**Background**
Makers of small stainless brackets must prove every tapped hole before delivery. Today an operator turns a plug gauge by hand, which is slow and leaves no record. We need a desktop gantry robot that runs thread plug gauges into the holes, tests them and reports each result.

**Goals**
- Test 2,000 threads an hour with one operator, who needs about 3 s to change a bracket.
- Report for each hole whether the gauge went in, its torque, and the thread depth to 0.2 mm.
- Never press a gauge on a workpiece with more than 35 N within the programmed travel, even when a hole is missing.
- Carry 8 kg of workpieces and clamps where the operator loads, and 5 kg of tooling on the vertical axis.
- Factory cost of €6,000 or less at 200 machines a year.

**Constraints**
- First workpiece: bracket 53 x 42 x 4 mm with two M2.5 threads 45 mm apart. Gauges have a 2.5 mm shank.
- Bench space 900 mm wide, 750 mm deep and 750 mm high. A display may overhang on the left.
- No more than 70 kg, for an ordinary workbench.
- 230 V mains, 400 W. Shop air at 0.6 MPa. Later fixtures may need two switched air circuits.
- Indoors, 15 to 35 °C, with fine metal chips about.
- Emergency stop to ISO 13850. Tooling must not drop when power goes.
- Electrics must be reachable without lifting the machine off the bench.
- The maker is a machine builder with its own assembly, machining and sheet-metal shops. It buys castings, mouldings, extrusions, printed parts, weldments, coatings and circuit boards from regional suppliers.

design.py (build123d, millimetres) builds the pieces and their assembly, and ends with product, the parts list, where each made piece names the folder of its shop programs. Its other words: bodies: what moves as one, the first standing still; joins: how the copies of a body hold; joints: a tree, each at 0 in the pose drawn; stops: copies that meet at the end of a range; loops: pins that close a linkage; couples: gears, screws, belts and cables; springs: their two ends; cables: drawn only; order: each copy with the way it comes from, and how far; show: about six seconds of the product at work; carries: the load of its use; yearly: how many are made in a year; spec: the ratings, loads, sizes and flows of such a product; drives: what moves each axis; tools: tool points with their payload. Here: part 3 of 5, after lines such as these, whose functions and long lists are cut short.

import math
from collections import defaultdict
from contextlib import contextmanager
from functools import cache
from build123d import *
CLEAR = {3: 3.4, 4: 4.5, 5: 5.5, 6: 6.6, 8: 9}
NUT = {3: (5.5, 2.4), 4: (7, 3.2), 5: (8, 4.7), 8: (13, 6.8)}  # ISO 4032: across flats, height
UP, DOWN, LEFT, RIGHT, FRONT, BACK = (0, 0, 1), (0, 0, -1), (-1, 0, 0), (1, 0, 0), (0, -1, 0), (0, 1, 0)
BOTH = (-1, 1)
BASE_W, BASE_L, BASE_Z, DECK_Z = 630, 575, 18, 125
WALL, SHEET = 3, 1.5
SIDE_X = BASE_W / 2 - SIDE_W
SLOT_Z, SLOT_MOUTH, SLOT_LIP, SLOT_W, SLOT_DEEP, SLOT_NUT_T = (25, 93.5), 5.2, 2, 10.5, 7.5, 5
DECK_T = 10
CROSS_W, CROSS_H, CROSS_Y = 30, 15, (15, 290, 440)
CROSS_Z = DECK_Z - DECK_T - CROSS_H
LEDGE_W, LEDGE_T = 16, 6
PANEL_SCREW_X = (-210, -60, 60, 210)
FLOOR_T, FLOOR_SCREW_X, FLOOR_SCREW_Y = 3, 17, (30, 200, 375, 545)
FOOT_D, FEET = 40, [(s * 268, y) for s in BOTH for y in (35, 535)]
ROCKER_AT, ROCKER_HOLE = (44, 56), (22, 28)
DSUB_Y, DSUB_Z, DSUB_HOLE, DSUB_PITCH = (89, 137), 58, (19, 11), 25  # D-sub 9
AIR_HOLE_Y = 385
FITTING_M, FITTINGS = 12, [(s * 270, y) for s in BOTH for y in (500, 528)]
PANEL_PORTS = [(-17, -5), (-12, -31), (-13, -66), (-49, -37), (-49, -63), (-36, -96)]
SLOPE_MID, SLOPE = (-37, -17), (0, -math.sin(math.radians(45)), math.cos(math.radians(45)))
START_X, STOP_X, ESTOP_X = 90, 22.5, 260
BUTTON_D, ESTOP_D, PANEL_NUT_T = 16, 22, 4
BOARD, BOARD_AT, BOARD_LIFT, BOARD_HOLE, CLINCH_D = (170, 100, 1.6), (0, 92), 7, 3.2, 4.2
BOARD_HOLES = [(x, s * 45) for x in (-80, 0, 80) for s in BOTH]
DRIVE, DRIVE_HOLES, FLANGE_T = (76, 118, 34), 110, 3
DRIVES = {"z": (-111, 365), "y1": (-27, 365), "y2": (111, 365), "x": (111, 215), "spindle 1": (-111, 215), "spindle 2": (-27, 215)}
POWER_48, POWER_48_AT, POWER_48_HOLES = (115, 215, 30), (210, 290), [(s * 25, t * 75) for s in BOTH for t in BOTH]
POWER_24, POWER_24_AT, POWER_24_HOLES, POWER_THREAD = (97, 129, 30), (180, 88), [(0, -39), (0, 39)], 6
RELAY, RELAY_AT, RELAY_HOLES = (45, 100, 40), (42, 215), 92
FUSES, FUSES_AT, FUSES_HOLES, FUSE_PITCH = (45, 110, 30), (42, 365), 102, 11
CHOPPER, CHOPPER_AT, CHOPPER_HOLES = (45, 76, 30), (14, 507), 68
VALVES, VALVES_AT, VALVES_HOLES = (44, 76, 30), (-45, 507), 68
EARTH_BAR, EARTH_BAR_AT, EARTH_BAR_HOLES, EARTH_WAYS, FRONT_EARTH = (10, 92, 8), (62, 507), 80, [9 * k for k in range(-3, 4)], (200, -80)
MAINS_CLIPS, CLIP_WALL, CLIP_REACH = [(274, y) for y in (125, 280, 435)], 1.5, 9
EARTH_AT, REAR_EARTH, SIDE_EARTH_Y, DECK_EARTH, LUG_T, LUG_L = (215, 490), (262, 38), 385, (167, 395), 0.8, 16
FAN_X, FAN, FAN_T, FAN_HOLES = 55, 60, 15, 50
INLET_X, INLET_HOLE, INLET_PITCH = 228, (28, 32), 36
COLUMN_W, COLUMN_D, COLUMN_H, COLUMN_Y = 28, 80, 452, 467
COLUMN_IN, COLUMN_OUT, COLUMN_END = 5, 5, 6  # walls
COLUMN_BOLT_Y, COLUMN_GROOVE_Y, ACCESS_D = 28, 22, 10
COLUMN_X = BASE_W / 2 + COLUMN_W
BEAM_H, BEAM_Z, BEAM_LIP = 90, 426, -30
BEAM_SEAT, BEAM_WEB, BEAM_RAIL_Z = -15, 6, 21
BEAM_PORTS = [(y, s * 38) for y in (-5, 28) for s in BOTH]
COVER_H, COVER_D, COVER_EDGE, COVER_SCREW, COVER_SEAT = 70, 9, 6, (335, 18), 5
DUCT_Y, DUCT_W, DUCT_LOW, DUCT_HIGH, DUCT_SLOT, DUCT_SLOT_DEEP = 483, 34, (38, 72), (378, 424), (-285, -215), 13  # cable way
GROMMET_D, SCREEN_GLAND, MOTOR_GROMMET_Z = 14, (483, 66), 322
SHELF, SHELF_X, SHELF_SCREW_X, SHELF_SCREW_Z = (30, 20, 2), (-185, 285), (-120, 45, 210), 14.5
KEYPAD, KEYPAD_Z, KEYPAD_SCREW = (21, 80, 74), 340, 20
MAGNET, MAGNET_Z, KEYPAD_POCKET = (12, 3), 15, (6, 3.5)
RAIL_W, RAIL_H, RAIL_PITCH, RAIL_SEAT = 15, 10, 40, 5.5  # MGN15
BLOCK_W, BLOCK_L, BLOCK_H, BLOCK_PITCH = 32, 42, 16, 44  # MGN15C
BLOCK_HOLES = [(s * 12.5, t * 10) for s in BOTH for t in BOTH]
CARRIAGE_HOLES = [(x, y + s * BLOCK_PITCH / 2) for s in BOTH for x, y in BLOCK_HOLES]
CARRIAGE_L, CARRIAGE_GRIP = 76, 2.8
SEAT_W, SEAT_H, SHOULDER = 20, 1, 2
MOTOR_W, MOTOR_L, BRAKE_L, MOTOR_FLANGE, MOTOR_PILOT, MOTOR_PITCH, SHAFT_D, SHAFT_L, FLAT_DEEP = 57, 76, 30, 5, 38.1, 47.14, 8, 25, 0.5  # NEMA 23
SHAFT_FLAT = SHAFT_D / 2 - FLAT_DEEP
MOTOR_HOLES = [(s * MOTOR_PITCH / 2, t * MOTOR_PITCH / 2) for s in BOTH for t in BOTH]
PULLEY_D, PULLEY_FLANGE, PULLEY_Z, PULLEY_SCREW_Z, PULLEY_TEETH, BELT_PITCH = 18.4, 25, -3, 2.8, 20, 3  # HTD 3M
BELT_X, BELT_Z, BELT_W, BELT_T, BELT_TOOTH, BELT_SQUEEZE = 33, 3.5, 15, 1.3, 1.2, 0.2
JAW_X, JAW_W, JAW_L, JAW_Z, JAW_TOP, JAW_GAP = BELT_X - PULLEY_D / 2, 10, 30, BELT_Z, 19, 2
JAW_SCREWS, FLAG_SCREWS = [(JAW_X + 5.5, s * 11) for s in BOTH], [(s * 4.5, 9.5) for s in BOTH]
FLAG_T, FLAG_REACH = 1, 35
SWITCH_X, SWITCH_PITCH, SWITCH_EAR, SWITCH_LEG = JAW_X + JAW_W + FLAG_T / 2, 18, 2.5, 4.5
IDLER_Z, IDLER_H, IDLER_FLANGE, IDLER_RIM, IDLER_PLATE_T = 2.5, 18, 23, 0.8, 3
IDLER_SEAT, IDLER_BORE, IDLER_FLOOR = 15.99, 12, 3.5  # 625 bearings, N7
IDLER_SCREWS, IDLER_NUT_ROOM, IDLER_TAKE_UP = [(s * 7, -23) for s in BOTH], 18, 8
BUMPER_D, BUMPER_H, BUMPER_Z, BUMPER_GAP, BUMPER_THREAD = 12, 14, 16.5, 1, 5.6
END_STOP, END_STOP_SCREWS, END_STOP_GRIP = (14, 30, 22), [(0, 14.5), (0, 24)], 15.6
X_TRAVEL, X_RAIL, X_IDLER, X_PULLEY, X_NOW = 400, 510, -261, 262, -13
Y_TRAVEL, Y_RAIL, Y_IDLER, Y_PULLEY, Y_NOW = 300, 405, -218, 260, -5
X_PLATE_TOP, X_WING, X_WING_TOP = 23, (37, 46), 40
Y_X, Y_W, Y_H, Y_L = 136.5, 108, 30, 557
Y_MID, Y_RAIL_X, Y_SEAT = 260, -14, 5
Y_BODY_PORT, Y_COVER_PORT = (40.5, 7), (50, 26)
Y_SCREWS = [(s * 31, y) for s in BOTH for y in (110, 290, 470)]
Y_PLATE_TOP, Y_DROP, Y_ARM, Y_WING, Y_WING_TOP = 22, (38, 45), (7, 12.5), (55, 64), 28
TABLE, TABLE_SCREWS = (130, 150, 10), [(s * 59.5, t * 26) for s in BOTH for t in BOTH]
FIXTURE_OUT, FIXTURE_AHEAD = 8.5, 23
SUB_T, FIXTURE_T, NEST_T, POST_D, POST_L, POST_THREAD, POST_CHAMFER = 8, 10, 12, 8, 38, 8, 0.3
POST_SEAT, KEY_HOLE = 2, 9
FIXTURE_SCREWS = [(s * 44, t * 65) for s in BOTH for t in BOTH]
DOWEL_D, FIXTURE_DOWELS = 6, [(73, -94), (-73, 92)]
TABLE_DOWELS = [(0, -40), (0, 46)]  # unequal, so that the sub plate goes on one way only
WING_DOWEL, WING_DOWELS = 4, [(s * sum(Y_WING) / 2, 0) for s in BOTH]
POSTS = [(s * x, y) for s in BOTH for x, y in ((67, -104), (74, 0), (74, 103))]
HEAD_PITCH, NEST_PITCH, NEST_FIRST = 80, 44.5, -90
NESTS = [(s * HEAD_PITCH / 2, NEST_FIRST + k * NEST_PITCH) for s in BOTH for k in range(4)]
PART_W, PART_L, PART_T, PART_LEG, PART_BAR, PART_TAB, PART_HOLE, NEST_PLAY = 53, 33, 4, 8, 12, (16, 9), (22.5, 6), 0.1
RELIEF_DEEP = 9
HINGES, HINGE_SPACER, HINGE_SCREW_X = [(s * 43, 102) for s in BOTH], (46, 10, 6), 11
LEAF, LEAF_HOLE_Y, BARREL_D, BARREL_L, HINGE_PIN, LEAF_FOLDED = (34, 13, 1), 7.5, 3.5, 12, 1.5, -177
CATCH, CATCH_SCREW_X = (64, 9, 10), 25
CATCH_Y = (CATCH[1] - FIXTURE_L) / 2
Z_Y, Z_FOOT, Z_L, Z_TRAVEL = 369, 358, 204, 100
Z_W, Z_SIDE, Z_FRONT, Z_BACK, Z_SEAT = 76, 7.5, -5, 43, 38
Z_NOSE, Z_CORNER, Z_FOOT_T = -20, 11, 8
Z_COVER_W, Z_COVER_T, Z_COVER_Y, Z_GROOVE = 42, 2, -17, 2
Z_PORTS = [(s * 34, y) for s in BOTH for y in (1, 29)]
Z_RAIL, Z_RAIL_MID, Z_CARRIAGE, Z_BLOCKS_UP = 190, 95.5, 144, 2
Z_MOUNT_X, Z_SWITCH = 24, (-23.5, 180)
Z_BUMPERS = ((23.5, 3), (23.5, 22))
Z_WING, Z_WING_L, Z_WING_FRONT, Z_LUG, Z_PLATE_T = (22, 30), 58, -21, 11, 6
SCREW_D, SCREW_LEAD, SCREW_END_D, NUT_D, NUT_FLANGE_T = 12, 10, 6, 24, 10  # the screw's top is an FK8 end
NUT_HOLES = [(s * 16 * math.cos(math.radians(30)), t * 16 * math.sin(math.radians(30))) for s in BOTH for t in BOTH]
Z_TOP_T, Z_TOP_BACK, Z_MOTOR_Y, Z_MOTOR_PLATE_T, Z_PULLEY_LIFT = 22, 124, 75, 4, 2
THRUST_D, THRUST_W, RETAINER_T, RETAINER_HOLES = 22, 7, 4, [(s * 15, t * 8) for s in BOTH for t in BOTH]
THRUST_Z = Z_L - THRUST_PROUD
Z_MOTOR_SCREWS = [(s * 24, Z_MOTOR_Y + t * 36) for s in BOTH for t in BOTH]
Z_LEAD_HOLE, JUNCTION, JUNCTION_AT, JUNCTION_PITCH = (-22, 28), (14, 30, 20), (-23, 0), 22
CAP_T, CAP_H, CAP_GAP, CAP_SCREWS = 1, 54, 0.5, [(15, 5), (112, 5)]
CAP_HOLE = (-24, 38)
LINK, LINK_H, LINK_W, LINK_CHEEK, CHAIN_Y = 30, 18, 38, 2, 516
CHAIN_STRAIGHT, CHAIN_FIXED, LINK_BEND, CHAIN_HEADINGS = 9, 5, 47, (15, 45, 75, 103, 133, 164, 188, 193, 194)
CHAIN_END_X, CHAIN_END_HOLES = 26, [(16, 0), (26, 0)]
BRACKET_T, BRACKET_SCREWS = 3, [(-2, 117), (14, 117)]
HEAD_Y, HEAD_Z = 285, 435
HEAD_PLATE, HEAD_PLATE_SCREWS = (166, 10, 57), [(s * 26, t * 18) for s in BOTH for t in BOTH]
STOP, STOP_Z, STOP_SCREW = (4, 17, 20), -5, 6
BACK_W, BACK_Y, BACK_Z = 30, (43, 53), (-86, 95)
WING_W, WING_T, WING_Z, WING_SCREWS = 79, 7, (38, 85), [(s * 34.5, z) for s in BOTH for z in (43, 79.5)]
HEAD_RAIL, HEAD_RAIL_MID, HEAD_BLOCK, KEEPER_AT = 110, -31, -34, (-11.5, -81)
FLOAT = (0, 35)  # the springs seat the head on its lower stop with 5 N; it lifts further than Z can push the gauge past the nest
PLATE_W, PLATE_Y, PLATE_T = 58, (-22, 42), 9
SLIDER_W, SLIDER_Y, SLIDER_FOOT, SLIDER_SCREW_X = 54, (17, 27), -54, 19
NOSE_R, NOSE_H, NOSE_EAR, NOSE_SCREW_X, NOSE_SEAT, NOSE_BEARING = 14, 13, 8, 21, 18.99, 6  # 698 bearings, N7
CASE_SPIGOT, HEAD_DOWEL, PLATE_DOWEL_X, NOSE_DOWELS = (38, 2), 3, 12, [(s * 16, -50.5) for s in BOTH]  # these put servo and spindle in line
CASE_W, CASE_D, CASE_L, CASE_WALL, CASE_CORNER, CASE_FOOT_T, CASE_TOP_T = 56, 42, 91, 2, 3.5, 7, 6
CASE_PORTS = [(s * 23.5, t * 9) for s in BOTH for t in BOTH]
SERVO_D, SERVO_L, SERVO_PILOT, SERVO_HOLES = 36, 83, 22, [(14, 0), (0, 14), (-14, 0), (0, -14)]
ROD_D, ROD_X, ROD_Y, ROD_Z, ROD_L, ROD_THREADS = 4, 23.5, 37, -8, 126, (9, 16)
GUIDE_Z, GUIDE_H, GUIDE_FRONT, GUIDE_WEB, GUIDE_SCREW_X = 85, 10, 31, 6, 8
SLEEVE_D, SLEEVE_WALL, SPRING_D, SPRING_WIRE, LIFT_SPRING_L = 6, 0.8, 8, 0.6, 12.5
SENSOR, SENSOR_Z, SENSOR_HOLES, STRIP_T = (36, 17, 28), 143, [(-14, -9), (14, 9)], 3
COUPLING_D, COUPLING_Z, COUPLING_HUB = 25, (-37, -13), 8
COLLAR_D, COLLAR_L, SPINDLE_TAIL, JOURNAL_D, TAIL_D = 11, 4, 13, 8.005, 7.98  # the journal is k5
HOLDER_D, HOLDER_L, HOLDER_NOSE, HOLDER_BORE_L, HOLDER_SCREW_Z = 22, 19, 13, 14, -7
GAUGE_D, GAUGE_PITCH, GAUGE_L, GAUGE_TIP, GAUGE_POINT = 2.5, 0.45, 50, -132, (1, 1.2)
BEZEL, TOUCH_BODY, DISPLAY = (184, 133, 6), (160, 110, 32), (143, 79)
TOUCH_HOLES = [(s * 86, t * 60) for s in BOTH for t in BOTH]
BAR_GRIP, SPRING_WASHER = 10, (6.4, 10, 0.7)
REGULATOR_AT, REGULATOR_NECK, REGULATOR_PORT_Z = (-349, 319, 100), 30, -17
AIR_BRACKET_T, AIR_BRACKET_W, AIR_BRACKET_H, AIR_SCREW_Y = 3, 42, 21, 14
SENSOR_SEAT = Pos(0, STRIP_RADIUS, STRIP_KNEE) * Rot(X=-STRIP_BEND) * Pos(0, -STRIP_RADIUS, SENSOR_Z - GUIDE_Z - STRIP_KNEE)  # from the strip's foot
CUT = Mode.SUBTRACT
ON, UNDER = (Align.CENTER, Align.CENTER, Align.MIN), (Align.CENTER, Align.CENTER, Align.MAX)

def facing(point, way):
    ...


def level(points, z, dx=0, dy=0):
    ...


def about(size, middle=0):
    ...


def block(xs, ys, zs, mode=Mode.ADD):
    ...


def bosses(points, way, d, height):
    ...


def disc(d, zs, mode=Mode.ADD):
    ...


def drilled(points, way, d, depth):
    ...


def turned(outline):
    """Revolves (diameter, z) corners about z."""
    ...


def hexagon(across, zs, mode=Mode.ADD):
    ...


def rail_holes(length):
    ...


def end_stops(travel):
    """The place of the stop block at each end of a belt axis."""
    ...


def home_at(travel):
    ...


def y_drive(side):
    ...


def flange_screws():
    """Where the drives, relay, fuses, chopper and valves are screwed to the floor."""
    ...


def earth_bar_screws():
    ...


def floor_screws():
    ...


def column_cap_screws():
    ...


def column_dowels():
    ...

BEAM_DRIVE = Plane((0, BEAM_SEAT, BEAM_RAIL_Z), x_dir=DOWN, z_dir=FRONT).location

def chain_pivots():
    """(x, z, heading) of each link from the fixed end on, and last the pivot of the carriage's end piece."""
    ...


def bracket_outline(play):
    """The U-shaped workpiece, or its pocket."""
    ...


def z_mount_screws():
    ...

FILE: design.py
def make_keypad():
    with BuildPart() as part:
        block((0, KEYPAD[0]), about(KEYPAD[1]), about(KEYPAD[2]))
        fillet(part.edges().filter_by(Axis.X), 7)
        fillet(part.faces().sort_by(Axis.X)[-1].edges(), 3)
        with BuildSketch(Plane.YZ.offset(KEYPAD[0] / 2)):  # seam of the two shells
            Rectangle(KEYPAD[1] + 2, KEYPAD[2] + 2)
            RectangleRounded(KEYPAD[1] - 1.5, KEYPAD[2] - 1.5, 6.5, mode=CUT)
        extrude(amount=0.4, both=True, mode=CUT)
        with BuildSketch(Plane.YZ.offset(KEYPAD[0])), GridLocations(36, 0, 2, 1), GridLocations(10, 15, 3, 4):
            Rectangle(7, 9)
        extrude(amount=0.8)
        drilled([(0, 0, s * MAGNET_Z) for s in BOTH], LEFT, MAGNET[0] + 0.1, MAGNET[1])
        bosses([(KEYPAD[0] / 2, 15, KEYPAD[2] / 2)], UP, 8, 12)
        drilled([(0, s * KEYPAD_SCREW, 0) for s in BOTH], LEFT, *KEYPAD_POCKET)  # hanging holes
    return part.part


def make_magnet():
    with BuildPart() as part:
        disc(MAGNET[0], (0, MAGNET[1]))
    return part.part


def make_touch_panel():
    with BuildPart() as part:
        with BuildSketch(Plane.XZ):
            RectangleRounded(*BEZEL[:2], 2)
        extrude(amount=BEZEL[2])
        chamfer(part.faces().sort_by(Axis.Y)[0].edges(), 1)
        block(about(TOUCH_BODY[0]), (0, TOUCH_BODY[2]), about(TOUCH_BODY[1]))
        block(about(BEZEL[0] - 4), (-BEZEL[2], 0.4 - BEZEL[2]), about(DISPLAY[1] + 12), CUT)
        block(about(DISPLAY[0]), (-BEZEL[2], 2 - BEZEL[2]), about(DISPLAY[1]), CUT)
        block(about(8, -DISPLAY[0] / 2 - 7), (-BEZEL[2], 1 - BEZEL[2]), about(8, -DISPLAY[1] / 2), CUT)  # window of the status lamps
        drilled([(x, 0, z) for x, z in TOUCH_HOLES], BACK, 3, 4.5)
    return part.part


def make_display_glass():
    with BuildPart() as part:
        block(about(DISPLAY[0]), (0.6 - BEZEL[2], 2 - BEZEL[2]), about(DISPLAY[1]))
    return part.part


def make_flanged_unit(size, pitch):
    """A drive, relay or terminal block: a case on a foot plate, with its row of terminals on top."""
    width, length, height = size
    with BuildPart() as part:
        Box(width, length, FLANGE_T, align=ON)
        Box(width, pitch - 10, height - 8, align=ON)
        block((width / 2 - 12, width / 2), about(pitch - 12), (0, height))
        for k in range(int(width - 20) // 8):  # cooling ribs
            block(about(2, 3 + 8 * k - width / 2), about(pitch - 12), (0, height - 2))
        drilled([(0, s * pitch / 2, 0) for s in BOTH], DOWN, CLEAR[3], FLANGE_T)
    return part.part


def make_fuse_block():
    width, length, height = FUSES
    with BuildPart() as part:
        Box(width, length, FLANGE_T, align=ON)
        Box(width, FUSES_HOLES - 10, height - 10, align=ON)
        block((width / 2 - 12, width / 2), about(FUSES_HOLES - 12), (0, height))  # terminals
        with Locations((-7, 0)), GridLocations(0, FUSE_PITCH, 1, len(DRIVES)):
            Box(19, 5, height - 2, align=ON)
        drilled([(0, y, 0) for y in about(FUSES_HOLES)], DOWN, CLEAR[3], FLANGE_T)
    return part.part


def make_valves():
    width, length, height = VALVES
    with BuildPart() as part:
        Box(width, length, FLANGE_T, align=ON)
        Box(width, VALVES_HOLES - 10, 14, align=ON)
        for s in BOTH:
            block(about(18, s * 11), about(VALVES_HOLES - 12), (0, height))
        drilled([(0, s * VALVES_HOLES / 2, 0) for s in BOTH], DOWN, CLEAR[3], FLANGE_T)
    return part.part


def make_power_supply(size, holes):
    with BuildPart() as part:
        Box(*size, align=ON)
        block(about(size[0]), (-size[1] / 2, 14 - size[1] / 2), (size[2] - 12, size[2]), CUT)  # terminal step
        drilled(level(holes, 0), DOWN, 4, POWER_THREAD)
    return part.part


def make_fan():
    with BuildPart() as part:
        with BuildSketch(Plane.XZ):
            RectangleRounded(FAN, FAN, 4)
            Circle(FAN / 2 - 2, mode=CUT)
            Circle(13)
            with PolarLocations(20, 7):
                Rectangle(19, 2, rotation=20)
            with GridLocations(FAN_HOLES, FAN_HOLES, 2, 2):
                Circle(2, mode=CUT)
        extrude(amount=FAN_T)
    return part.part


def make_mains_inlet():
    with BuildPart() as part:
        with BuildSketch(Plane.XZ):
            RectangleRounded(INLET_HOLE[0] - 0.6, INLET_HOLE[1] - 0.6, 2)
        extrude(amount=40)
        block(about(INLET_PITCH + 8), (0, FLANGE_T), about(INLET_HOLE[1] + 4))
        block(about(24), (-13, FLANGE_T), (-4, 12), CUT)
        for x, z in ((-7, 2), (0, 6), (7, 2)):
            block(about(2, x), (-13, 0), about(4, z))
        drilled([(s * INLET_PITCH / 2, FLANGE_T, 0) for s in BOTH], BACK, CLEAR[3], FLANGE_T)
    return part.part


def make_air_fitting():
    with BuildPart() as part:
        turned([(4, -16), (12, -16), (12, 4), (8, 6), (8, 8), (12, 8), (12, 10), (4, 10)])
        hexagon(14, (0, 4))
        Hole(2.05)
    return part.part

def make_regulator():
    with BuildPart() as part:
        turned([(0, -38), (38, -38), (40, -34), (40, -4), (36, 0), (REGULATOR_NECK, 0), (REGULATOR_NECK, 9), (27, 9), (26, 34), (23, 36), (0, 36)])
        block(about(22), about(44), about(22, REGULATOR_PORT_Z))
        with Locations((0, 0, 14)), PolarLocations(13.8, 18):  # grip of the knob
            Box(2.4, 1.6, 24, align=ON, mode=CUT)
        bosses([(0, 0, REGULATOR_PORT_Z)], LEFT, 14, 24)
        bosses([(0, 0, REGULATOR_PORT_Z)], BACK, 14, 32)
    return part.part


def make_filter_bowl():
    with BuildPart() as part:
        turned([(0, -92), (8, -92), (8, -82), (22, -80), (31, -70), (33, -38), (29, -38), (27, -69), (20, -77), (0, -78)])
    return part.part


def make_pressure_gauge():
    with BuildPart() as part:
        disc(40, (0, 21))
        fillet(part.edges().filter_by(GeomType.CIRCLE), 2)
        disc(41.5, (12, 18))
        disc(34, (20, 21), CUT)
    return part.part


def make_air_elbow():
    with BuildPart() as part:
        hexagon(14, (0, 5))
        disc(12, (5, 22))
        with Locations((0, 0, 22)):
            Sphere(6.8)
        bosses([(0, 0, 22)], (0.5, 0, 1), 13, 20)
        bosses([Vector(0, 0, 22) + Vector(0.5, 0, 1).normalized() * 20], (0.5, 0, 1), 15, 3)
        drilled([Vector(0, 0, 22) + Vector(0.5, 0, 1).normalized() * 23], (0.5, 0, 1), 8, 14)
    return part.part


def make_bracket_sample():
    with BuildPart() as part:
        extrude(bracket_outline(0), PART_T)
        block(about(PART_TAB[0] - 2), (1 - PART_TAB[1], 0), (0, PART_T + 1.5))
        drilled([(s * PART_HOLE[0], PART_HOLE[1], PART_T) for s in BOTH], UP, GAUGE_D, PART_T)
    return part.part


def hinge_leaf(side):
    with BuildPart() as part:
        block(about(LEAF[0]), (0, side * LEAF[1]), (-BARREL_D / 2, LEAF[2] - BARREL_D / 2))
        bosses([(-LEAF[0] / 2, 0, 0)], RIGHT, BARREL_D, LEAF[0])
        drilled([(s * HINGE_SCREW_X, side * LEAF_HOLE_Y, 0) for s in BOTH], UP, CLEAR[3], BARREL_D)
    return part.part


def make_fixed_leaf():
    with BuildPart() as part:
        add(hinge_leaf(1))
        Box(BARREL_L + 0.2, BARREL_D + 1.6, BARREL_D + 1, mode=CUT)
        drilled([(LEAF[0] / 2, 0, 0)], RIGHT, HINGE_PIN, LEAF[0])
    return part.part


def make_free_leaf():
    with BuildPart() as part:
        add(hinge_leaf(-1))
        for s in BOTH:
            block((s * BARREL_L / 2, s * LEAF[0]), about(BARREL_D + 1.6), about(BARREL_D + 1), CUT)
        drilled([(BARREL_L / 2, 0, 0)], RIGHT, HINGE_PIN + 0.1, BARREL_L)
    return part.part


def make_ball_catch():
    length, width, height = CATCH
    with BuildPart() as part:
        with BuildSketch():
            RectangleRounded(length, width, 2.8)
        extrude(amount=height)
        block(about(22), about(width), (height - 5.5, height), CUT)
        for s in BOTH:
            bosses([(s * 11, 0, height - 2.8)], (-s, 0, 0), 4.6, 2)
            fillet(part.edges().sort_by_distance((s * 9, 0, height - 2.8))[0], 1.8)
        drilled([(s * CATCH_SCREW_X, 0, 0) for s in BOTH], DOWN, CLEAR[3], height)
    return part.part


# ======== Assembly: every copy is put on its body, in the order of the shop floor
# Set screws, spring rods, and the screws of rails, motors and all that moves go in with medium threadlocker.
PLACES, BODIES, STEPS, JOINS, EARTHS = defaultdict(list), defaultdict(list), [[]], [], {}
JOINTS, COUPLES, AXES, STOPS, SPRINGS, LOOPS, CABLES = [], [], [], [], [], [], []


class Frame:
    """A place in the machine, and the body that moves with it."""

    def __init__(self, place, body="frame"):
        self.place, self.body = place, body

    def at(self, place=Pos(), body=None):
        return Frame(self.place * place, body or self.body)

    def point(self, *p):
        return [round(v, 3) for v in (self.place * Pos(*p)).position]

    def way(self, way):
        return [round(v, 6) for v in (self.place * Pos(way)).position - self.place.position]

    def __call__(self, *p):
        return self.body, Vector(self.point(*p))

    def copy(self, piece, place=Pos()):
        PLACES[piece].append(self.place * place)
        BODIES[self.body].append(f"{piece}-{len(PLACES[piece])}")
        return BODIES[self.body][-1]

    def step(self, names, way=UP, travel=60):
        STEPS[-1].append({"put": names, "from": self.way(way), "travel": travel})
        return names

    def put(self, piece, place=Pos(), way=UP, travel=60):
        return self.step([self.copy(piece, place)], way, travel)[0]

    def each(self, piece, points, way=UP, travel=60):
        """Screws, pins and the like, with their z along the way that they come from."""
        return self.step([self.copy(piece, facing(p, way)) for p in points], way, travel)

    def bearing(self, size, z, inner, outer, way=UP):
        return self.step([self.at(body=body).copy(f"Bearing {size} {ring}", Pos(0, 0, z)) for ring, body in (("inner", inner), ("outer", outer))], way)

    @contextmanager
    def group(self, name, way=UP, travel=120):
        STEPS.append([])
        yield
        steps = STEPS.pop()
        STEPS[-1].append({"group": name, "steps": steps})
        self.step(["@" + name], way, travel)

    def hinge(self, name, on, axis=UP, **more):
        JOINTS.append({"name": name, "type": "hinge", "on": on, "moves": self.body, "at": self.point(0, 0, 0), "axis": self.way(axis), **more})

    def slide(self, name, on, axis, span):
        JOINTS.append({"name": name, "type": "slide", "on": on, "moves": self.body, "at": self.point(0, 0, 0), "axis": self.way(axis), "range": list(span)})


WORLD = Frame(Pos())
FLOOR = WORLD.at(Pos(0, 0, BASE_Z))
PANEL = WORLD.at(Pos(0, 0, DECK_Z))
BEAM = WORLD.at(Pos(0, COLUMN_Y, BEAM_Z))
Z_UNIT = Frame(Pos(X_NOW, Z_Y, Z_FOOT), "x carriage")
Z_MOTOR = Z_UNIT.at(Pos(0, Z_MOTOR_Y, Z_L + Z_TOP_T) * Rot(Z=-90))
Z_SLIDE = Z_UNIT.at(Pos(0, 0, Z_CARRIAGE), "z carriage")
HEADS = [Frame(Pos(X_NOW + s * HEAD_PITCH / 2, HEAD_Y, HEAD_Z), f"head {n}") for n, s in enumerate(BOTH, 1)]


def fit_grommet(frame, point, way, wall, piece="Grommet"):
    JOINS.append([*frame.each(piece, [point], way), wall, "press"])  # the rubber's oversize and retaining ribs are not drawn


def fit_dowels(frame, piece, host, points, way, depth):
    """Presses dowels so deep into a face."""
    JOINS.extend([pin, host, "press"] for pin in frame.each(piece, [Vector(p) - Vector(way) * depth for p in points], way))


def fit_lug(name, seat, fastener):
    seat.put("Earth lug")
    seat.put(fastener, Pos(0, 0, LUG_T))
    EARTHS[name] = [seat(0, y, 2.6) for y in (LUG_L, 2 * LUG_L)]
    return seat.at(Pos(0, 0, LUG_T + NUT[4][1]))


def fit_earth(name, seat, sheet=0):
    """A ring lug over a toothed washer that bites through the coat: between two nuts on a stud through a sheet, or under a screw."""
    if sheet:
        seat.each("Earth stud", [(0, 0, -sheet)], DOWN)
    seat.put("Lock washer")
    if sheet:
        seat.put("Nut M4", Pos(0, 0, LUG_T))
    return fit_lug(name, seat.at(Pos(0, 0, LUG_T + (NUT[4][1] if sheet else 0))), "Nut M4" if sheet else "Earth screw")


def fit_base():
    FLOOR.step([FLOOR.copy("Left side", Pos(-SIDE_X, 0, 0)), FLOOR.copy("Right side", Pos(SIDE_X, 0, 0))])
    for x, way in ((-BASE_W / 2, LEFT), (-SIDE_X, RIGHT)):
        fit_grommet(WORLD, (x, AIR_HOLE_Y, REGULATOR_AT[2] + REGULATOR_PORT_Z), way, "Left side-1")
    for s, wall in zip(BOTH, ("Left side-1", "Right side-1")):
        fit_grommet(FLOOR, (s * SIDE_X, DUCT_Y, sum(DUCT_LOW) / 2), (-s, 0, 0), wall, "Duct grommet")
    WORLD.each("Cross member", [(0, y, CROSS_Z) for y in CROSS_Y])
    WORLD.each("Cap screw M6x16", [(s * (SIDE_X - LEDGE_W / 2), y, CROSS_Z + 8.5) for s in BOTH for y in CROSS_Y])
    with PANEL.group("front", FRONT):
        PANEL.put("Front panel")
        buttons = [(piece, "Button nut", s * x) for piece, x in (("Stop button", STOP_X), ("Start button", START_X)) for s in BOTH]
        for piece, nut, x in [*buttons, ("Emergency stop", "Emergency stop nut", ESTOP_X)]:
            seat = PANEL.at(Plane((x, *SLOPE_MID), x_dir=RIGHT, z_dir=SLOPE).location)
            seat.put(nut, Pos(0, 0, -WALL - PANEL_NUT_T), RIGHT if x > 0 else LEFT, BASE_W / 2 - abs(x) + 20)
            if x == ESTOP_X:
                seat.put("Emergency stop plate")
                seat = seat.at(Pos(0, 0, SHEET))  # the collar clamps the plate
            seat.put(piece)
        JOINS.append([seat.put("Contact block", way=DOWN), "Emergency stop-1", "snap"])
        for s in BOTH:
            PANEL.put("End cap", Pos(s * (BASE_W - SHEET) / 2, 0, 0), (s, 0, 0))
            PANEL.each("Button screw M3x8", [(s * BASE_W / 2, y, z) for y, z in PANEL_PORTS], (s, 0, 0))
    WORLD.each("Cap screw M5x35", [(x, CROSS_W, CROSS_Z + CROSS_H / 2) for x in PANEL_SCREW_X], BACK)
    side = FLOOR.at(Pos(BASE_W / 2, 0, 0))
    JOINS.append([side.put("Rocker switch", Pos(0, *ROCKER_AT), RIGHT), "Right side-1", "snap"])
    fit_grommet(FLOOR, (SIDE_X, *ROCKER_AT), LEFT, "Right side-1", "Switch sleeve")
    for y in DSUB_Y:
        side.put("Dsub socket", Pos(0, y, DSUB_Z), RIGHT)
        side.each("Jack post", [(1, y + s * DSUB_PITCH / 2, DSUB_Z) for s in BOTH], RIGHT)
    PANEL.put("Deck")
    PANEL.each("Cap screw M6x16", [(s * Y_X, y, 3.5 - DECK_T) for s in BOTH for y in CROSS_Y])
    PANEL.each("Air fitting", level(FITTINGS, 0))
    fit_earth("side", WORLD.at(Pos(SIDE_X - LEDGE_W / 2, SIDE_EARTH_Y, CROSS_Z - LEDGE_T) * Rot(Z=90) * Rot(Y=180)))
    fit_earth("deck", PANEL.at(Pos(*DECK_EARTH, -DECK_T) * Rot(Z=-90) * Rot(Y=180)))
    fit_earth("front", PANEL.at(Pos(FRONT_EARTH[0], 0, FRONT_EARTH[1]) * Rot(X=-90) * Rot(Z=90)))


def fit_motor(seat, piece, name, pulley_z):
    rotor = seat.at(body=f"{name} rotor")
    motor, shaft = seat.step([seat.copy(piece), rotor.copy(piece + " shaft")])
    rotor.hinge(f"{name} motor", seat.body)
    return motor, shaft, fit_pulley(rotor, pulley_z)


def fit_pulley(shaft, z, piece="Pulley", bore=SHAFT_D):
    pulley = shaft.put(piece, Pos(0, 0, z))
    shaft.each("Set screw M3x5", [(bore / 2 - FLAT_DEEP + 5, 0, z + PULLEY_SCREW_Z)], RIGHT, 20)
    shaft.each("Set screw M3x5", [(0, bore / 2 + 5, z + PULLEY_SCREW_Z)], BACK, 20)
    return pulley


def fit_belt(seat, piece, z):
    belt = seat.copy(piece, Pos(0, 0, z))
    STEPS[-1].append({"put": [belt], "in_place": "wound"})  # an endless belt, laid over both wheels while the slotted plate is slack
    return belt


def fit_guide(seat, carriage, axis, length, blocks):
    """The blocks are pushed along the rail for the screws that they cover."""
    _, *runners = seat.step([seat.copy(f"{axis} rail"), *[carriage.copy(f"{axis} block", Pos(0, y, 0)) for y in blocks]])
    middle, reach = (seat.place.inverse() * carriage.place).position.Y, max(blocks) + BLOCK_L / 2 + 6
    seat.each("Cap screw M3x10", [(0, y, RAIL_SEAT) for y in rail_holes(length) if abs(y - middle) >= reach])
    for y in rail_holes(length):
        if abs(y - middle) < reach:
            seat.each("Cap screw M3x10", [(0, y, RAIL_SEAT)])
            STEPS[-1][-1]["aside"] = {name: seat.way((0, y - middle - math.copysign(reach, middle), 0)) for name in runners}


def fit_belt_axis(seat, name, body, travel, rail, idler_y, pulley_y, now, wall):
    axis, carriage = name[0].upper(), seat.at(Pos(0, now, 0), body)
    carriage.slide(name, seat.body, BACK, about(travel, -now))
    fit_guide(seat, carriage, axis, rail, about(BLOCK_PITCH))
    for n, place in enumerate(end_stops(travel), 1):
        stop = seat.at(place)
        with stop.group(f"{name} stop {n}"):
            stop.put("Stop block")
            stop.each("Bumper", [(0, 0, BUMPER_Z)], FRONT)
        stop.each("Cap screw M4x20", level(END_STOP_SCREWS, END_STOP_GRIP))
    seat.put("Home switch", Pos(SWITCH_X, home_at(travel), -SEAT_H))
    seat.each("Button screw M3x6", [(SWITCH_X, home_at(travel) + s * SWITCH_PITCH / 2, SWITCH_EAR - SEAT_H) for s in BOTH])
    with seat.group(f"{name} motor", DOWN):
        motor, shaft, pulley = fit_motor(seat.at(Pos(BELT_X, pulley_y, -wall) * Rot(Z=180 * (axis == "X"))), "Axis motor", name, wall + PULLEY_Z)
    seat.each("Cap screw M4x10", level(MOTOR_HOLES, -wall - MOTOR_FLANGE, BELT_X, pulley_y), DOWN, 100)
    wheel = seat.at(Pos(BELT_X, idler_y, 0), f"{name} idler")
    post = wheel.at(body=seat.body)
    wheel.hinge(f"{name} idler", seat.body)
    with seat.group(f"{name} tensioner"):
        post.put("Idler plate", Pos(0, 0, -SEAT_H))
        post.put("Idler spacer", Pos(0, 0, IDLER_PLATE_T - SEAT_H))
        with seat.group(f"{name} idler"):
            idler = wheel.put("Idler", Pos(0, 0, IDLER_Z))
            for k in range(2):
                JOINS.append([wheel.bearing("625", IDLER_Z + IDLER_FLOOR + 5 * k, seat.body, wheel.body)[1], idler, "press"])
        post.put("Cap screw M5x20", Pos(0, 0, IDLER_Z + IDLER_FLOOR + 10))
        post.each("Thin nut M5", [(0, 0, -SEAT_H)], DOWN)
    post.each("Button screw M4x8", level(IDLER_SCREWS, IDLER_PLATE_T - SEAT_H))
    belt = fit_belt(post, f"{axis} belt", BELT_Z)  # tensioned to 45 N a strand
    with seat.group(f"{name} carriage"):
        carriage.put(f"{axis} carriage")
        with seat.group(f"{name} jaw", DOWN):
            jaw = carriage.put("Belt jaw", Pos(JAW_X, 0, 0))
            carriage.put("Home flag", Pos(JAW_X + JAW_W, 0, 0), RIGHT)
            carriage.each("Button screw M3x5", [(JAW_X + JAW_W + FLAG_T, y, z) for y, z in FLAG_SCREWS], RIGHT)
        top = X_PLATE_TOP if axis == "X" else Y_PLATE_TOP
        carriage.each("Sunk screw M3x10", level(JAW_SCREWS, top))
    carriage.each("Cap screw M3x6", level(CARRIAGE_HOLES, BLOCK_H + CARRIAGE_GRIP))
    COUPLES.append({"follows": f"{name} motor", "drive": name, "between": [pulley, jaw], "belt": belt, "ratio": -360 / (PULLEY_TEETH * BELT_PITCH)})
    COUPLES.append({"follows": f"{name} idler", "drive": f"{name} motor", "between": [idler, pulley], "belt": belt})
    AXES.append({"joint": name, "by": [motor, shaft], "rated": 80, "peak": 125, "speed": 600})  # 1.2 N m on a pitch radius of 9.55


def fit_y_module(side, n):
    module = WORLD.at(Pos(side * Y_X, 0, DECK_Z))
    module.put("Y body", Pos(0, SHEET, 0))
    module.each("Button screw M4x12", level(Y_SCREWS, Y_SEAT - SEAT_H))
    fit_belt_axis(WORLD.at(y_drive(side)), f"y{n}", f"table {n}", Y_TRAVEL, Y_RAIL, Y_IDLER, Y_PULLEY, Y_NOW, Y_SEAT)
    ends = [module, module.at(Pos(0, Y_L + 2 * SHEET, 0) * Rot(Z=180))]
    for end in ends:
        end.put("Y end plate", way=FRONT)
        end.each("Button screw M4x8", [(s * Y_BODY_PORT[0], 0, Y_BODY_PORT[1]) for s in BOTH], FRONT)
    module.put("Y cover", Pos(0, SHEET, 0))
    for end in ends:
        end.each("Button screw M3x8", [(s * Y_COVER_PORT[0], 0, Y_COVER_PORT[1]) for s in BOTH], FRONT)
    table = module.at(Pos(0, Y_MID + Y_NOW - FIXTURE_AHEAD, Y_SEAT + Y_WING_TOP), f"table {n}")
    fit_dowels(table, "Dowel 4x10", f"Y carriage-{n}", level(WING_DOWELS, 0, 0, FIXTURE_AHEAD), UP, 6)
    with table.group(f"table {n}"):
        fit_dowels(table, "Dowel 6x16", table.put("Table plate"), level(TABLE_DOWELS, TABLE[2], side * FIXTURE_OUT), UP, 9)
    table.each("Cap screw M4x12", level(TABLE_SCREWS, 4, 0, FIXTURE_AHEAD))
    return table.at(Pos(side * FIXTURE_OUT, 0, TABLE[2]))


def fit_lid_hinge(seat, side, folded):
    height, name = HINGE_SPACER[2] + BARREL_D / 2, f"leaf {len(PLACES['Free leaf']) + 1}"
    hanging = math.degrees(math.asin(height / math.hypot(LEAF[1], BARREL_D / 2)) - math.atan2(BARREL_D / 2, LEAF[1]))
    pin = seat.at(Pos(0, -LEAF_HOLE_Y, height))
    leaf = pin.at(Rot(X=LEAF_FOLDED if folded else hanging), name)
    seat.put("Hinge spacer")
    fast = pin.put("Fixed leaf")
    seat.each("Button screw M3x16", [(s * HINGE_SCREW_X, 0, HINGE_SPACER[2] + LEAF[2]) for s in BOTH])
    seat.step([leaf.copy("Free leaf")])
    JOINS.append([*pin.each("Hinge pin", [(-side * LEAF[0] / 2, 0, 0)], (side, 0, 0), 70), fast, "press"])
    leaf.hinge(name, seat.body, RIGHT, slack=True)


def fit_fixture(table, n, loaded):
    with table.group(f"sub-plate {n}"):
        plate = table.put("Sub plate")
        JOINS.extend([pin, plate, "press"] for pin in table.each("Grooved pin", level(FIXTURE_DOWELS, 0.5)))
    nest = table.at(Pos(0, 0, SUB_T + FIXTURE_T + POST_L))
    with table.group(f"fixture {n}", UP, 30):
        table.put("Fixture base", Pos(0, 0, SUB_T))
        table.each("Post", level(POSTS, SUB_T + FIXTURE_T - POST_SEAT))
        table.each("Cap screw M3x10", level(POSTS, SUB_T + FIXTURE_T - 6), DOWN)
    catch = nest.at(Pos(0, CATCH_Y, NEST_T - RELIEF_DEEP))
    with nest.group(f"nest {n}"):
        plate = nest.put("Nest plate")
        for side, at in zip(BOTH, HINGES):
            fit_lid_hinge(nest.at(Pos(*at, NEST_T)), side, folded=(n, side) == (2, 1))
        catch.put("Ball catch")
        catch.each("Button screw M3x16", [(s * CATCH_SCREW_X, 0, CATCH[2]) for s in BOTH])
        nest.each("Nut M3", [(s * CATCH_SCREW_X, CATCH_Y, 0) for s in BOTH], DOWN)
    nest.each("Cap screw M3x10", level(POSTS, 6))
    table.each("Cap screw M5x20", level(FIXTURE_SCREWS, SUB_T + 4), UP, 90)
    JOINS.extend([sample, plate, "rests"] for sample in nest.each("Bracket sample", level(NESTS[:loaded], NEST_T - PART_T)))
    return {"on": plate, "at": nest.point(0, 0, NEST_T), "payload_kg": 8}


def drive_place(name):
    """Each drive's terminals face the middle, where the deck is open under its lid."""
    return Pos(*DRIVES[name]) * Rot(Z=180 * (DRIVES[name][0] > 0))


def fit_floor():
    edge, supplies = floor_screws()
    under = FLOOR.at(Pos(0, 0, -FLOOR_T))
    with FLOOR.group("electrics", DOWN):
        floor = under.put("Floor")
        JOINS.extend([post, floor, "press"] for post in under.each("Standoff", level(BOARD_HOLES, 0, *BOARD_AT)))
        under.step([under.copy("Foot", Pos(x, y)) for x, y in FEET], DOWN)
        FLOOR.each("Nut M8", level(FEET, 0))
        FLOOR.put("Controller board", Pos(*BOARD_AT, BOARD_LIFT))
        FLOOR.each("Button screw M3x6", level(BOARD_HOLES, BOARD_LIFT + BOARD[2], *BOARD_AT))
        FLOOR.put("Drive supply", Pos(*POWER_48_AT))
        FLOOR.put("Logic supply", Pos(*POWER_24_AT) * Rot(Z=180))
        under.each("Button screw M4x8", supplies, DOWN)
        for name in DRIVES:
            FLOOR.put("Servo drive" if "spindle" in name else "Stepper drive", drive_place(name))
        FLOOR.put("Safety relay", Pos(*RELAY_AT))
        FLOOR.put("Valves", Pos(*VALVES_AT))
        FLOOR.put("Fuse block", Pos(*FUSES_AT))
        FLOOR.put("Brake chopper", Pos(*CHOPPER_AT))
        FLOOR.step([FLOOR.copy("Cable clip", Pos(*at)) for at in MAINS_CLIPS])
        FLOOR.each("Button screw M3x6", level(flange_screws(), FLANGE_T) + level(MAINS_CLIPS, 2 * CLIP_WALL, CLIP_REACH))
        stud = fit_earth("inlet", FLOOR.at(Pos(*EARTH_AT)), FLOOR_T)
        fit_lug("bar", stud.at(Rot(Z=90)), "Nut M4")
        FLOOR.put("Earth bar", Pos(*EARTH_BAR_AT))
        FLOOR.each("Lock washer", level(earth_bar_screws(), EARTH_BAR[2]))
        FLOOR.each("Button screw M4x12", level(earth_bar_screws(), EARTH_BAR[2] + LUG_T))
    under.each("Button screw M4x8", edge, DOWN)


def fit_column(post, piece, s):
    """Its dowels find the side and the beam's end, and so set the bridge square."""
    with post.group(piece.lower(), (s, 0, 0), 60):
        fit_dowels(post, "Dowel 5x10", post.put(piece), [(0, y, z) for y, z in column_dowels()], (-s, 0, 0), COLUMN_IN)
    post.each("Cap screw M5x12", [(s * COLUMN_IN, t * COLUMN_BOLT_Y, z) for t in BOTH for z in SLOT_Z], (s, 0, 0))


def fit_beam_screws(s):
    BEAM.each("Cap screw M5x16", [(s * (BASE_W / 2 + COLUMN_IN), y, z) for y, z in BEAM_PORTS], (s, 0, 0))


def fit_bridge():
    nut_x = BASE_W / 2 - SLOT_LIP - SLOT_NUT_T / 2
    nuts = [(-nut_x, REGULATOR_AT[1] + t * AIR_SCREW_Y, SLOT_Z[1]) for t in BOTH]
    nuts += [(s * nut_x, COLUMN_Y + t * COLUMN_BOLT_Y, z) for t in BOTH for s in BOTH for z in SLOT_Z]
    for p in nuts:
        FLOOR.put("Slot nut", Pos(p), BACK, BASE_L - p[1] + 20)
    columns = [FLOOR.at(Pos(s * BASE_W / 2, COLUMN_Y, 0)) for s in BOTH]
    fit_column(columns[0], "Left column", -1)
    with BEAM.group("x module", RIGHT):
        BEAM.put("Beam")
        fit_belt_axis(BEAM.at(BEAM_DRIVE), "x", "x carriage", X_TRAVEL, X_RAIL, X_IDLER, X_PULLEY, X_NOW, BEAM_WEB)
        BEAM.put("Chain shelf", Pos(0, COLUMN_D / 2, BEAM_H / 2), BACK)
        BEAM.each("Button screw M3x6", [(x, COLUMN_D / 2 + SHELF[2], BEAM_H / 2 - SHELF_SCREW_Z) for x in SHELF_SCREW_X], BACK)
    fit_beam_screws(-1)
    fit_column(columns[1], "Right column", 1)
    fit_beam_screws(1)
    for s, post in zip(BOTH, columns):
        post.put("Column cap", Pos(s * COLUMN_W / 2, 0, COLUMN_H))
        post.each("Button screw M3x8", level(column_cap_screws(), COLUMN_H + SHEET, s * COLUMN_W / 2))
    BEAM.put("Beam cover", Pos(0, -COLUMN_D / 2, 0), FRONT)
    BEAM.each("Cap screw M4x12", [(s * COVER_SCREW[0], -COLUMN_D / 2 - COVER_SEAT, t * COVER_SCREW[1]) for s in BOTH for t in BOTH], FRONT)
    FLOOR.each("Screen gland", [(-COLUMN_X, *SCREEN_GLAND)], LEFT)
    fit_grommet(columns[1], (COLUMN_W / 2, COLUMN_D / 2, MOTOR_GROMMET_Z), BACK, "Right column-1")


def fit_z_unit():
    unit, top, screw = Z_UNIT, Z_UNIT.at(Pos(0, 0, Z_L)), Z_UNIT.at(body="ball screw")
    Z_SLIDE.slide("z", unit.body, UP, (-Z_TRAVEL, 0))
    screw.hinge("ball screw", unit.body)
    unit.put("Z body", way=FRONT)
    unit.each("Cap screw M5x16", z_mount_screws(), FRONT)
    upright = Pos(0, Z_SEAT, 0) * Rot(X=90)
    fit_guide(unit.at(Pos(0, 0, Z_RAIL_MID) * upright), Z_SLIDE.at(Pos(0, 0, Z_BLOCKS_UP) * upright), "Z", Z_RAIL, about(BLOCK_PITCH))
    switch = unit.at(Pos(Z_SWITCH[0], SEAT_H, Z_SWITCH[1]) * upright)
    switch.put("Home switch")
    switch.each("Button screw M3x6", [(0, s * SWITCH_PITCH / 2, SWITCH_EAR) for s in BOTH])
    with unit.group("z carriage", FRONT):
        carriage = Z_SLIDE.put("Z carriage")
        JOINS.append([*Z_SLIDE.each("Dowel 3x16", [(Z_SWITCH[0], Z_SEAT - BLOCK_H - Z_PLATE_T + 1, Z_SWITCH[1] - Z_CARRIAGE)], BACK), carriage, "press"])
    Z_SLIDE.each("Cap screw M3x6", [(x, Z_SEAT - BLOCK_H - CARRIAGE_GRIP, z + Z_BLOCKS_UP) for x, z in CARRIAGE_HOLES], FRONT)
    with unit.group("z foot", DOWN, 50):
        foot = unit.put("Z foot")
        JOINS.append([unit.bearing("686", -5, screw.body, unit.body)[1], foot, "press"])
        unit.each("Bumper", [(*Z_BUMPERS[0], 0)])
    unit.each("Button screw M3x16", level(Z_PORTS, -Z_FOOT_T), DOWN, 30)
    spindle, nut = unit.step([screw.copy("Ball screw"), Z_SLIDE.copy("Ball nut", Pos(0, 0, Z_WING_L / 2))], UP, 260)
    JOINS.append(["Bearing 686 inner-1", spindle, "press"])  # a push fit, in which the screw can grow with heat
    Z_SLIDE.each("Cap screw M4x16", level(NUT_HOLES, Z_WING_L / 2 + NUT_FLANGE_T))
    unit.put("Z cover", Pos(0, Z_COVER_Y, -Z_GROOVE), UP, 280)
    with unit.group("z top"):
        plate = top.put("Z top")
        for z in (THRUST_W, 0):
            unit.bearing("708A", THRUST_Z + z, screw.body, unit.body, DOWN)
        unit.put("Bearing retainer", Pos(0, 0, THRUST_Z), DOWN)
        unit.each("Cap screw M3x10", level(RETAINER_HOLES, THRUST_Z - RETAINER_T), DOWN)  # tightened crosswise to 0.25 N m, with threadlocker
        top.each("Bumper", [(*Z_BUMPERS[1], 0)], DOWN)
        top.put("Chain bracket", way=DOWN)
        top.each("Cap screw M4x10", level(BRACKET_SCREWS, -BRACKET_T), DOWN)
        top.put("Z motor plate", Pos(0, Z_MOTOR_Y, Z_TOP_T))
        top.each("Cap screw M4x10", level(Z_MOTOR_SCREWS, Z_TOP_T + Z_MOTOR_PLATE_T))
        with unit.group("z motor", DOWN):
            motor, shaft, pulley = fit_motor(Z_MOTOR, "Brake motor", "z", Z_PULLEY_LIFT)
        Z_MOTOR.each("Cap screw M4x10", level(MOTOR_HOLES, -MOTOR_FLANGE), DOWN, 130)
    top.each("Cap screw M3x25", level(Z_PORTS, 18))
    screw.put("Locknut", Pos(0, 0, THRUST_Z + 2 * THRUST_W))
    driven = fit_pulley(screw, Z_L + Z_TOP_T + Z_PULLEY_LIFT, "Screw pulley", SCREW_END_D)
    belt = fit_belt(top, "Z belt", Z_TOP_T + Z_PULLEY_LIFT + BELT_Z - PULLEY_Z)  # hooked between the motor pulley's flanges, then slid down the flangeless screw pulley
    top.put("Terminal block", Pos(*JUNCTION_AT, Z_TOP_T))
    top.each("Button screw M3x8", [(JUNCTION_AT[0], JUNCTION_AT[1] + s * JUNCTION_PITCH / 2, Z_TOP_T + FLANGE_T) for s in BOTH])
    with unit.group("z cap"):
        JOINS.append([top.put("Z cap"), top.put("Z cap nose", way=FRONT), "weld"])  # TIG, polished flush
        fit_grommet(top, (CAP_HOLE[0], Z_TOP_BACK + CAP_GAP + CAP_T, CAP_HOLE[1]), BACK, "Z cap-1")
    for s in BOTH:
        top.each("Button screw M3x6", [(s * (Z_W / 2 + CAP_T), y, z) for y, z in CAP_SCREWS], (s, 0, 0))
    COUPLES.append({"follows": "ball screw", "drive": "z", "ratio": -360 / SCREW_LEAD, "between": [spindle, nut], "unit": True})
    COUPLES.append({"follows": "z motor", "drive": "ball screw", "between": [pulley, driven], "belt": belt})
    AXES.append({"joint": "z", "by": [motor, shaft], "rated": 250, "peak": 650, "speed": 300, "brake": True})  # 1.2 N m on a lead of 10
    plate = Z_SLIDE.at(Pos(0, Z_WING_FRONT, 0))
    plate.put("Head plate", way=FRONT)
    plate.each("Cap screw M4x12", [(x, -4, z) for x, z in HEAD_PLATE_SCREWS], FRONT)
    stop = plate.at(Pos(HEAD_PLATE[0] / 2, 0, STOP_Z))
    stop.put("Pitch stop", way=RIGHT)
    stop.each("Cap screw M3x10", [(STOP[0], -HEAD_PLATE[1] / 2, s * STOP_SCREW) for s in BOTH], RIGHT)
    plate.each("Cap screw M4x16", [((HEAD_PITCH + WING_W) / 2 + 16, -HEAD_PLATE[1] - WING_T / 2, STOP_Z)], RIGHT)


def sensor_frame(head):
    return head.at(Pos(0, BACK_Y[0], GUIDE_Z) * SENSOR_SEAT * Pos(0, -STRIP_T - SENSOR[1] / 2, 0), Z_SLIDE.body)

def fit_head(head, n):
    back, rotor = head.at(body=Z_SLIDE.body), head.at(body=f"spindle {n}")
    upright = Pos(0, BACK_Y[0], 0) * Rot(X=90)
    head.at(Pos(0, ROD_Y, HEAD_BLOCK)).slide(f"float {n}", back.body, UP, FLOAT)
    rotor.hinge(f"spindle {n}", head.body)
    case_top, nose = CASE_FOOT_T + CASE_L, SLIDER_FOOT - COLLAR_L - HOLDER_L - HOLDER_NOSE
    washer_z = GUIDE_Z + GUIDE_H + LIFT_SPRING_L
    rods = [(s * ROD_X, ROD_Y) for s in BOTH]
    with head.group(f"head {n}", FRONT):
        back.put("Head back", Pos(0, BACK_Y[1], 0))
        fit_guide(back.at(Pos(0, 0, HEAD_RAIL_MID) * upright), head.at(Pos(0, 0, HEAD_BLOCK) * upright), "Head", HEAD_RAIL, [0])
        back.each("Short sleeve", [(KEEPER_AT[0], BACK_Y[0], KEEPER_AT[1])], FRONT)
        back.each("Button screw M3x20", [(KEEPER_AT[0], BACK_Y[0] - LIFT_SPRING_L - FLOAT[0], KEEPER_AT[1])], FRONT)
        with head.group(f"spindle unit {n}", FRONT):
            slider = head.put("Slider", Pos(0, SLIDER_Y[1], 0))
            fit_dowels(head, "Dowel 3x10", slider, [(s * PLATE_DOWEL_X, sum(SLIDER_Y) / 2, -PLATE_T) for s in BOTH], UP, 6)
            head.put("Spindle plate")
            head.each("Cap screw M4x12", [(s * SLIDER_SCREW_X, sum(SLIDER_Y) / 2, 4 - PLATE_T) for s in BOTH])
            with head.group(f"servo {n}"):
                head.put("Case foot")
                motor, shaft = head.step([head.copy("Servo", Pos(0, 0, CASE_FOOT_T)), rotor.copy("Servo shaft", Pos(0, 0, CASE_FOOT_T))])
                head.each("Cap screw M3x8", level(SERVO_HOLES, CASE_FOOT_T - 3.8), DOWN)
            head.put("Spindle case", Pos(0, 0, CASE_FOOT_T), UP, 110)
            head.each("Button screw M3x25", level(CASE_PORTS, -PLATE_T), DOWN, 80)
            head.put("Case top", Pos(0, 0, case_top))
            head.each("Sunk screw M3x12", level(CASE_PORTS, case_top + CASE_TOP_T))
            for piece in ("Spindle socket", "Spindle plug"):
                head.put(piece, Pos(0, 0, case_top + CASE_TOP_T))
        head.each("Cap screw M3x10", [(x, SLIDER_Y[1] - CARRIAGE_GRIP - 4, HEAD_BLOCK + z) for x, z in BLOCK_HOLES], FRONT)
        coupling = rotor.put("Coupling", Pos(0, 0, COUPLING_Z[0]), DOWN, 90)
        with head.group(f"nose {n}", DOWN):
            housing = head.put("Bearing block", Pos(0, 0, SLIDER_FOOT))
            rings = [head.bearing("698", SLIDER_FOOT + z, rotor.body, head.body, DOWN) for z in (NOSE_BEARING, 0)]
            spindle = rotor.put("Spindle shaft", Pos(0, 0, SLIDER_FOOT), DOWN)
            holder = rotor.put("Gauge holder", Pos(0, 0, SLIDER_FOOT - COLLAR_L), DOWN)
            rotor.each("Set screw M4x6", [(SHAFT_FLAT + 6, 0, SLIDER_FOOT - COLLAR_L + HOLDER_SCREW_Z)], RIGHT)
        fit_dowels(head, "Dowel 3x16", slider, [(x, SLIDER_Y[0], z) for x, z in NOSE_DOWELS], FRONT, 8)
        head.each("Cap screw M4x16", [(s * NOSE_SCREW_X, SLIDER_Y[0] - NOSE_EAR, SLIDER_FOOT + NOSE_H / 2) for s in BOTH], FRONT)
        collet = rotor.put("Collet", Pos(0, 0, nose), DOWN)
        rotor.put("Collet nut", Pos(0, 0, nose), DOWN)
        gauge = rotor.put("Thread gauge", Pos(0, 0, GAUGE_TIP), DOWN)
        head.each("Spring rod", level(rods, ROD_Z), UP, 200)
        long_sleeves = head.each("Long sleeve", level(rods, 0), UP, 200)
        pressing = head.each("Press spring", level(rods, 0), UP, 200)
        guide = back.put("Rod guide", Pos(0, ROD_Y, GUIDE_Z), UP, 120)
        with head.group(f"sensor {n}"):
            back.put("Sensor strip", Pos(0, BACK_Y[0], GUIDE_Z))
            sensor = sensor_frame(head)
            sensor.put("Depth sensor", way=FRONT)
            sensor.each("Button screw M3x20", [(x, -SENSOR[1] / 2, z) for x, z in SENSOR_HOLES], FRONT)
        back.each("Sunk screw M3x20", [(s * GUIDE_SCREW_X, BACK_Y[1], GUIDE_Z + GUIDE_H / 2) for s in BOTH], BACK)
        short_sleeves = back.each("Short sleeve", level(rods, GUIDE_Z + GUIDE_H), UP, 30)
        lifting = back.each("Lift spring", level(rods, GUIDE_Z + GUIDE_H), UP, 30)
        washers = head.each("Washer M4", level(rods, washer_z), UP, 18)
        for k in range(2):
            head.each("Nut M4", level(rods, washer_z + 0.8 + NUT[4][1] * k), UP, 14)
    back.each("Cap screw M5x16", [(x, BACK_Y[1] - WING_T, z) for x, z in WING_SCREWS], FRONT, 100)
    JOINS.extend([[coupling, shaft, "clamp"], [coupling, spindle, "clamp"]])
    JOINS.append([collet, gauge, "clamp"])  # no screw crosses the slit: the nut drives the collet into its taper, which shuts it
    for inner, outer in rings:
        JOINS.extend([[inner, spindle, "press"], [outer, housing, "press"]])
    STOPS.append({"joint": f"float {n}", "at": FLOAT[0], "between": [washers[0], short_sleeves[0]]})
    STOPS.append({"joint": f"float {n}", "at": FLOAT[1], "between": [long_sleeves[0], guide]})
    for rod, press, lift in zip(rods, pressing, lifting):
        SPRINGS.append({"copy": press, "from": [head.body, head.point(*rod, 0)], "to": [back.body, head.point(*rod, GUIDE_Z)]})
        SPRINGS.append({"copy": lift, "from": [back.body, head.point(*rod, GUIDE_Z + GUIDE_H)], "to": [head.body, head.point(*rod, washer_z)]})
    AXES.append({"joint": f"spindle {n}", "by": [motor, shaft], "rated": 0.4, "peak": 0.6, "speed": 6000})


def fit_chain():
    """Each link that moves is a body, and the last closes on the X carriage."""
    *links, (end_x, end_z, _) = chain_pivots()
    anchor, moving = WORLD.at(Pos(links[0][0], CHAIN_Y, links[0][1]) * Rot(Z=180)), Frame(Pos(end_x, CHAIN_Y, end_z) * Rot(Z=180), Z_UNIT.body)
    for end, piece, screw in ((anchor, "Chain anchor", "Sunk screw M3x8"), (moving, "Chain end", "Sunk screw M3x6")):
        end.put(piece)
        end.each(screw, level(CHAIN_END_HOLES, WALL - LINK_H / 2))
    anchor.each("Nut M3", level(CHAIN_END_HOLES, -LINK_H / 2 - SHELF[2]), DOWN)
    frames, before = [], "frame"
    for k, (x, z, heading) in enumerate(links):
        link = Frame(Pos(x, CHAIN_Y, z) * Rot(Y=-heading), "frame" if k < CHAIN_FIXED else f"link {k + 1}")  # the first links are hinged too, but lie still on the shelf
        if link.body != "frame":
            bend = heading - links[k - 1][2]
            link.hinge(link.body, before, FRONT, range=[-math.ceil(bend), LINK_BEND - bend], limp=True)
        frames.append(link)
        before = link.body
    STEPS[-1].extend({"put": [link.copy("Chain link")], "in_place": "opened"} for link in frames)  # each link's cheeks spring over the pins of the last
    LOOPS.append({"between": [before, Z_UNIT.body], "at": [end_x, CHAIN_Y, end_z], "axis": list(FRONT)})
    return frames


def fit_friction_pivot(seat, screw, point, way=UP):
    """A thread-locked screw on a conical spring washer presses the pivot's faces together."""
    seat.each("Spring washer", [point], way)
    seat.each(screw, [Vector(point) + Vector(way) * SPRING_WASHER[2]], way)
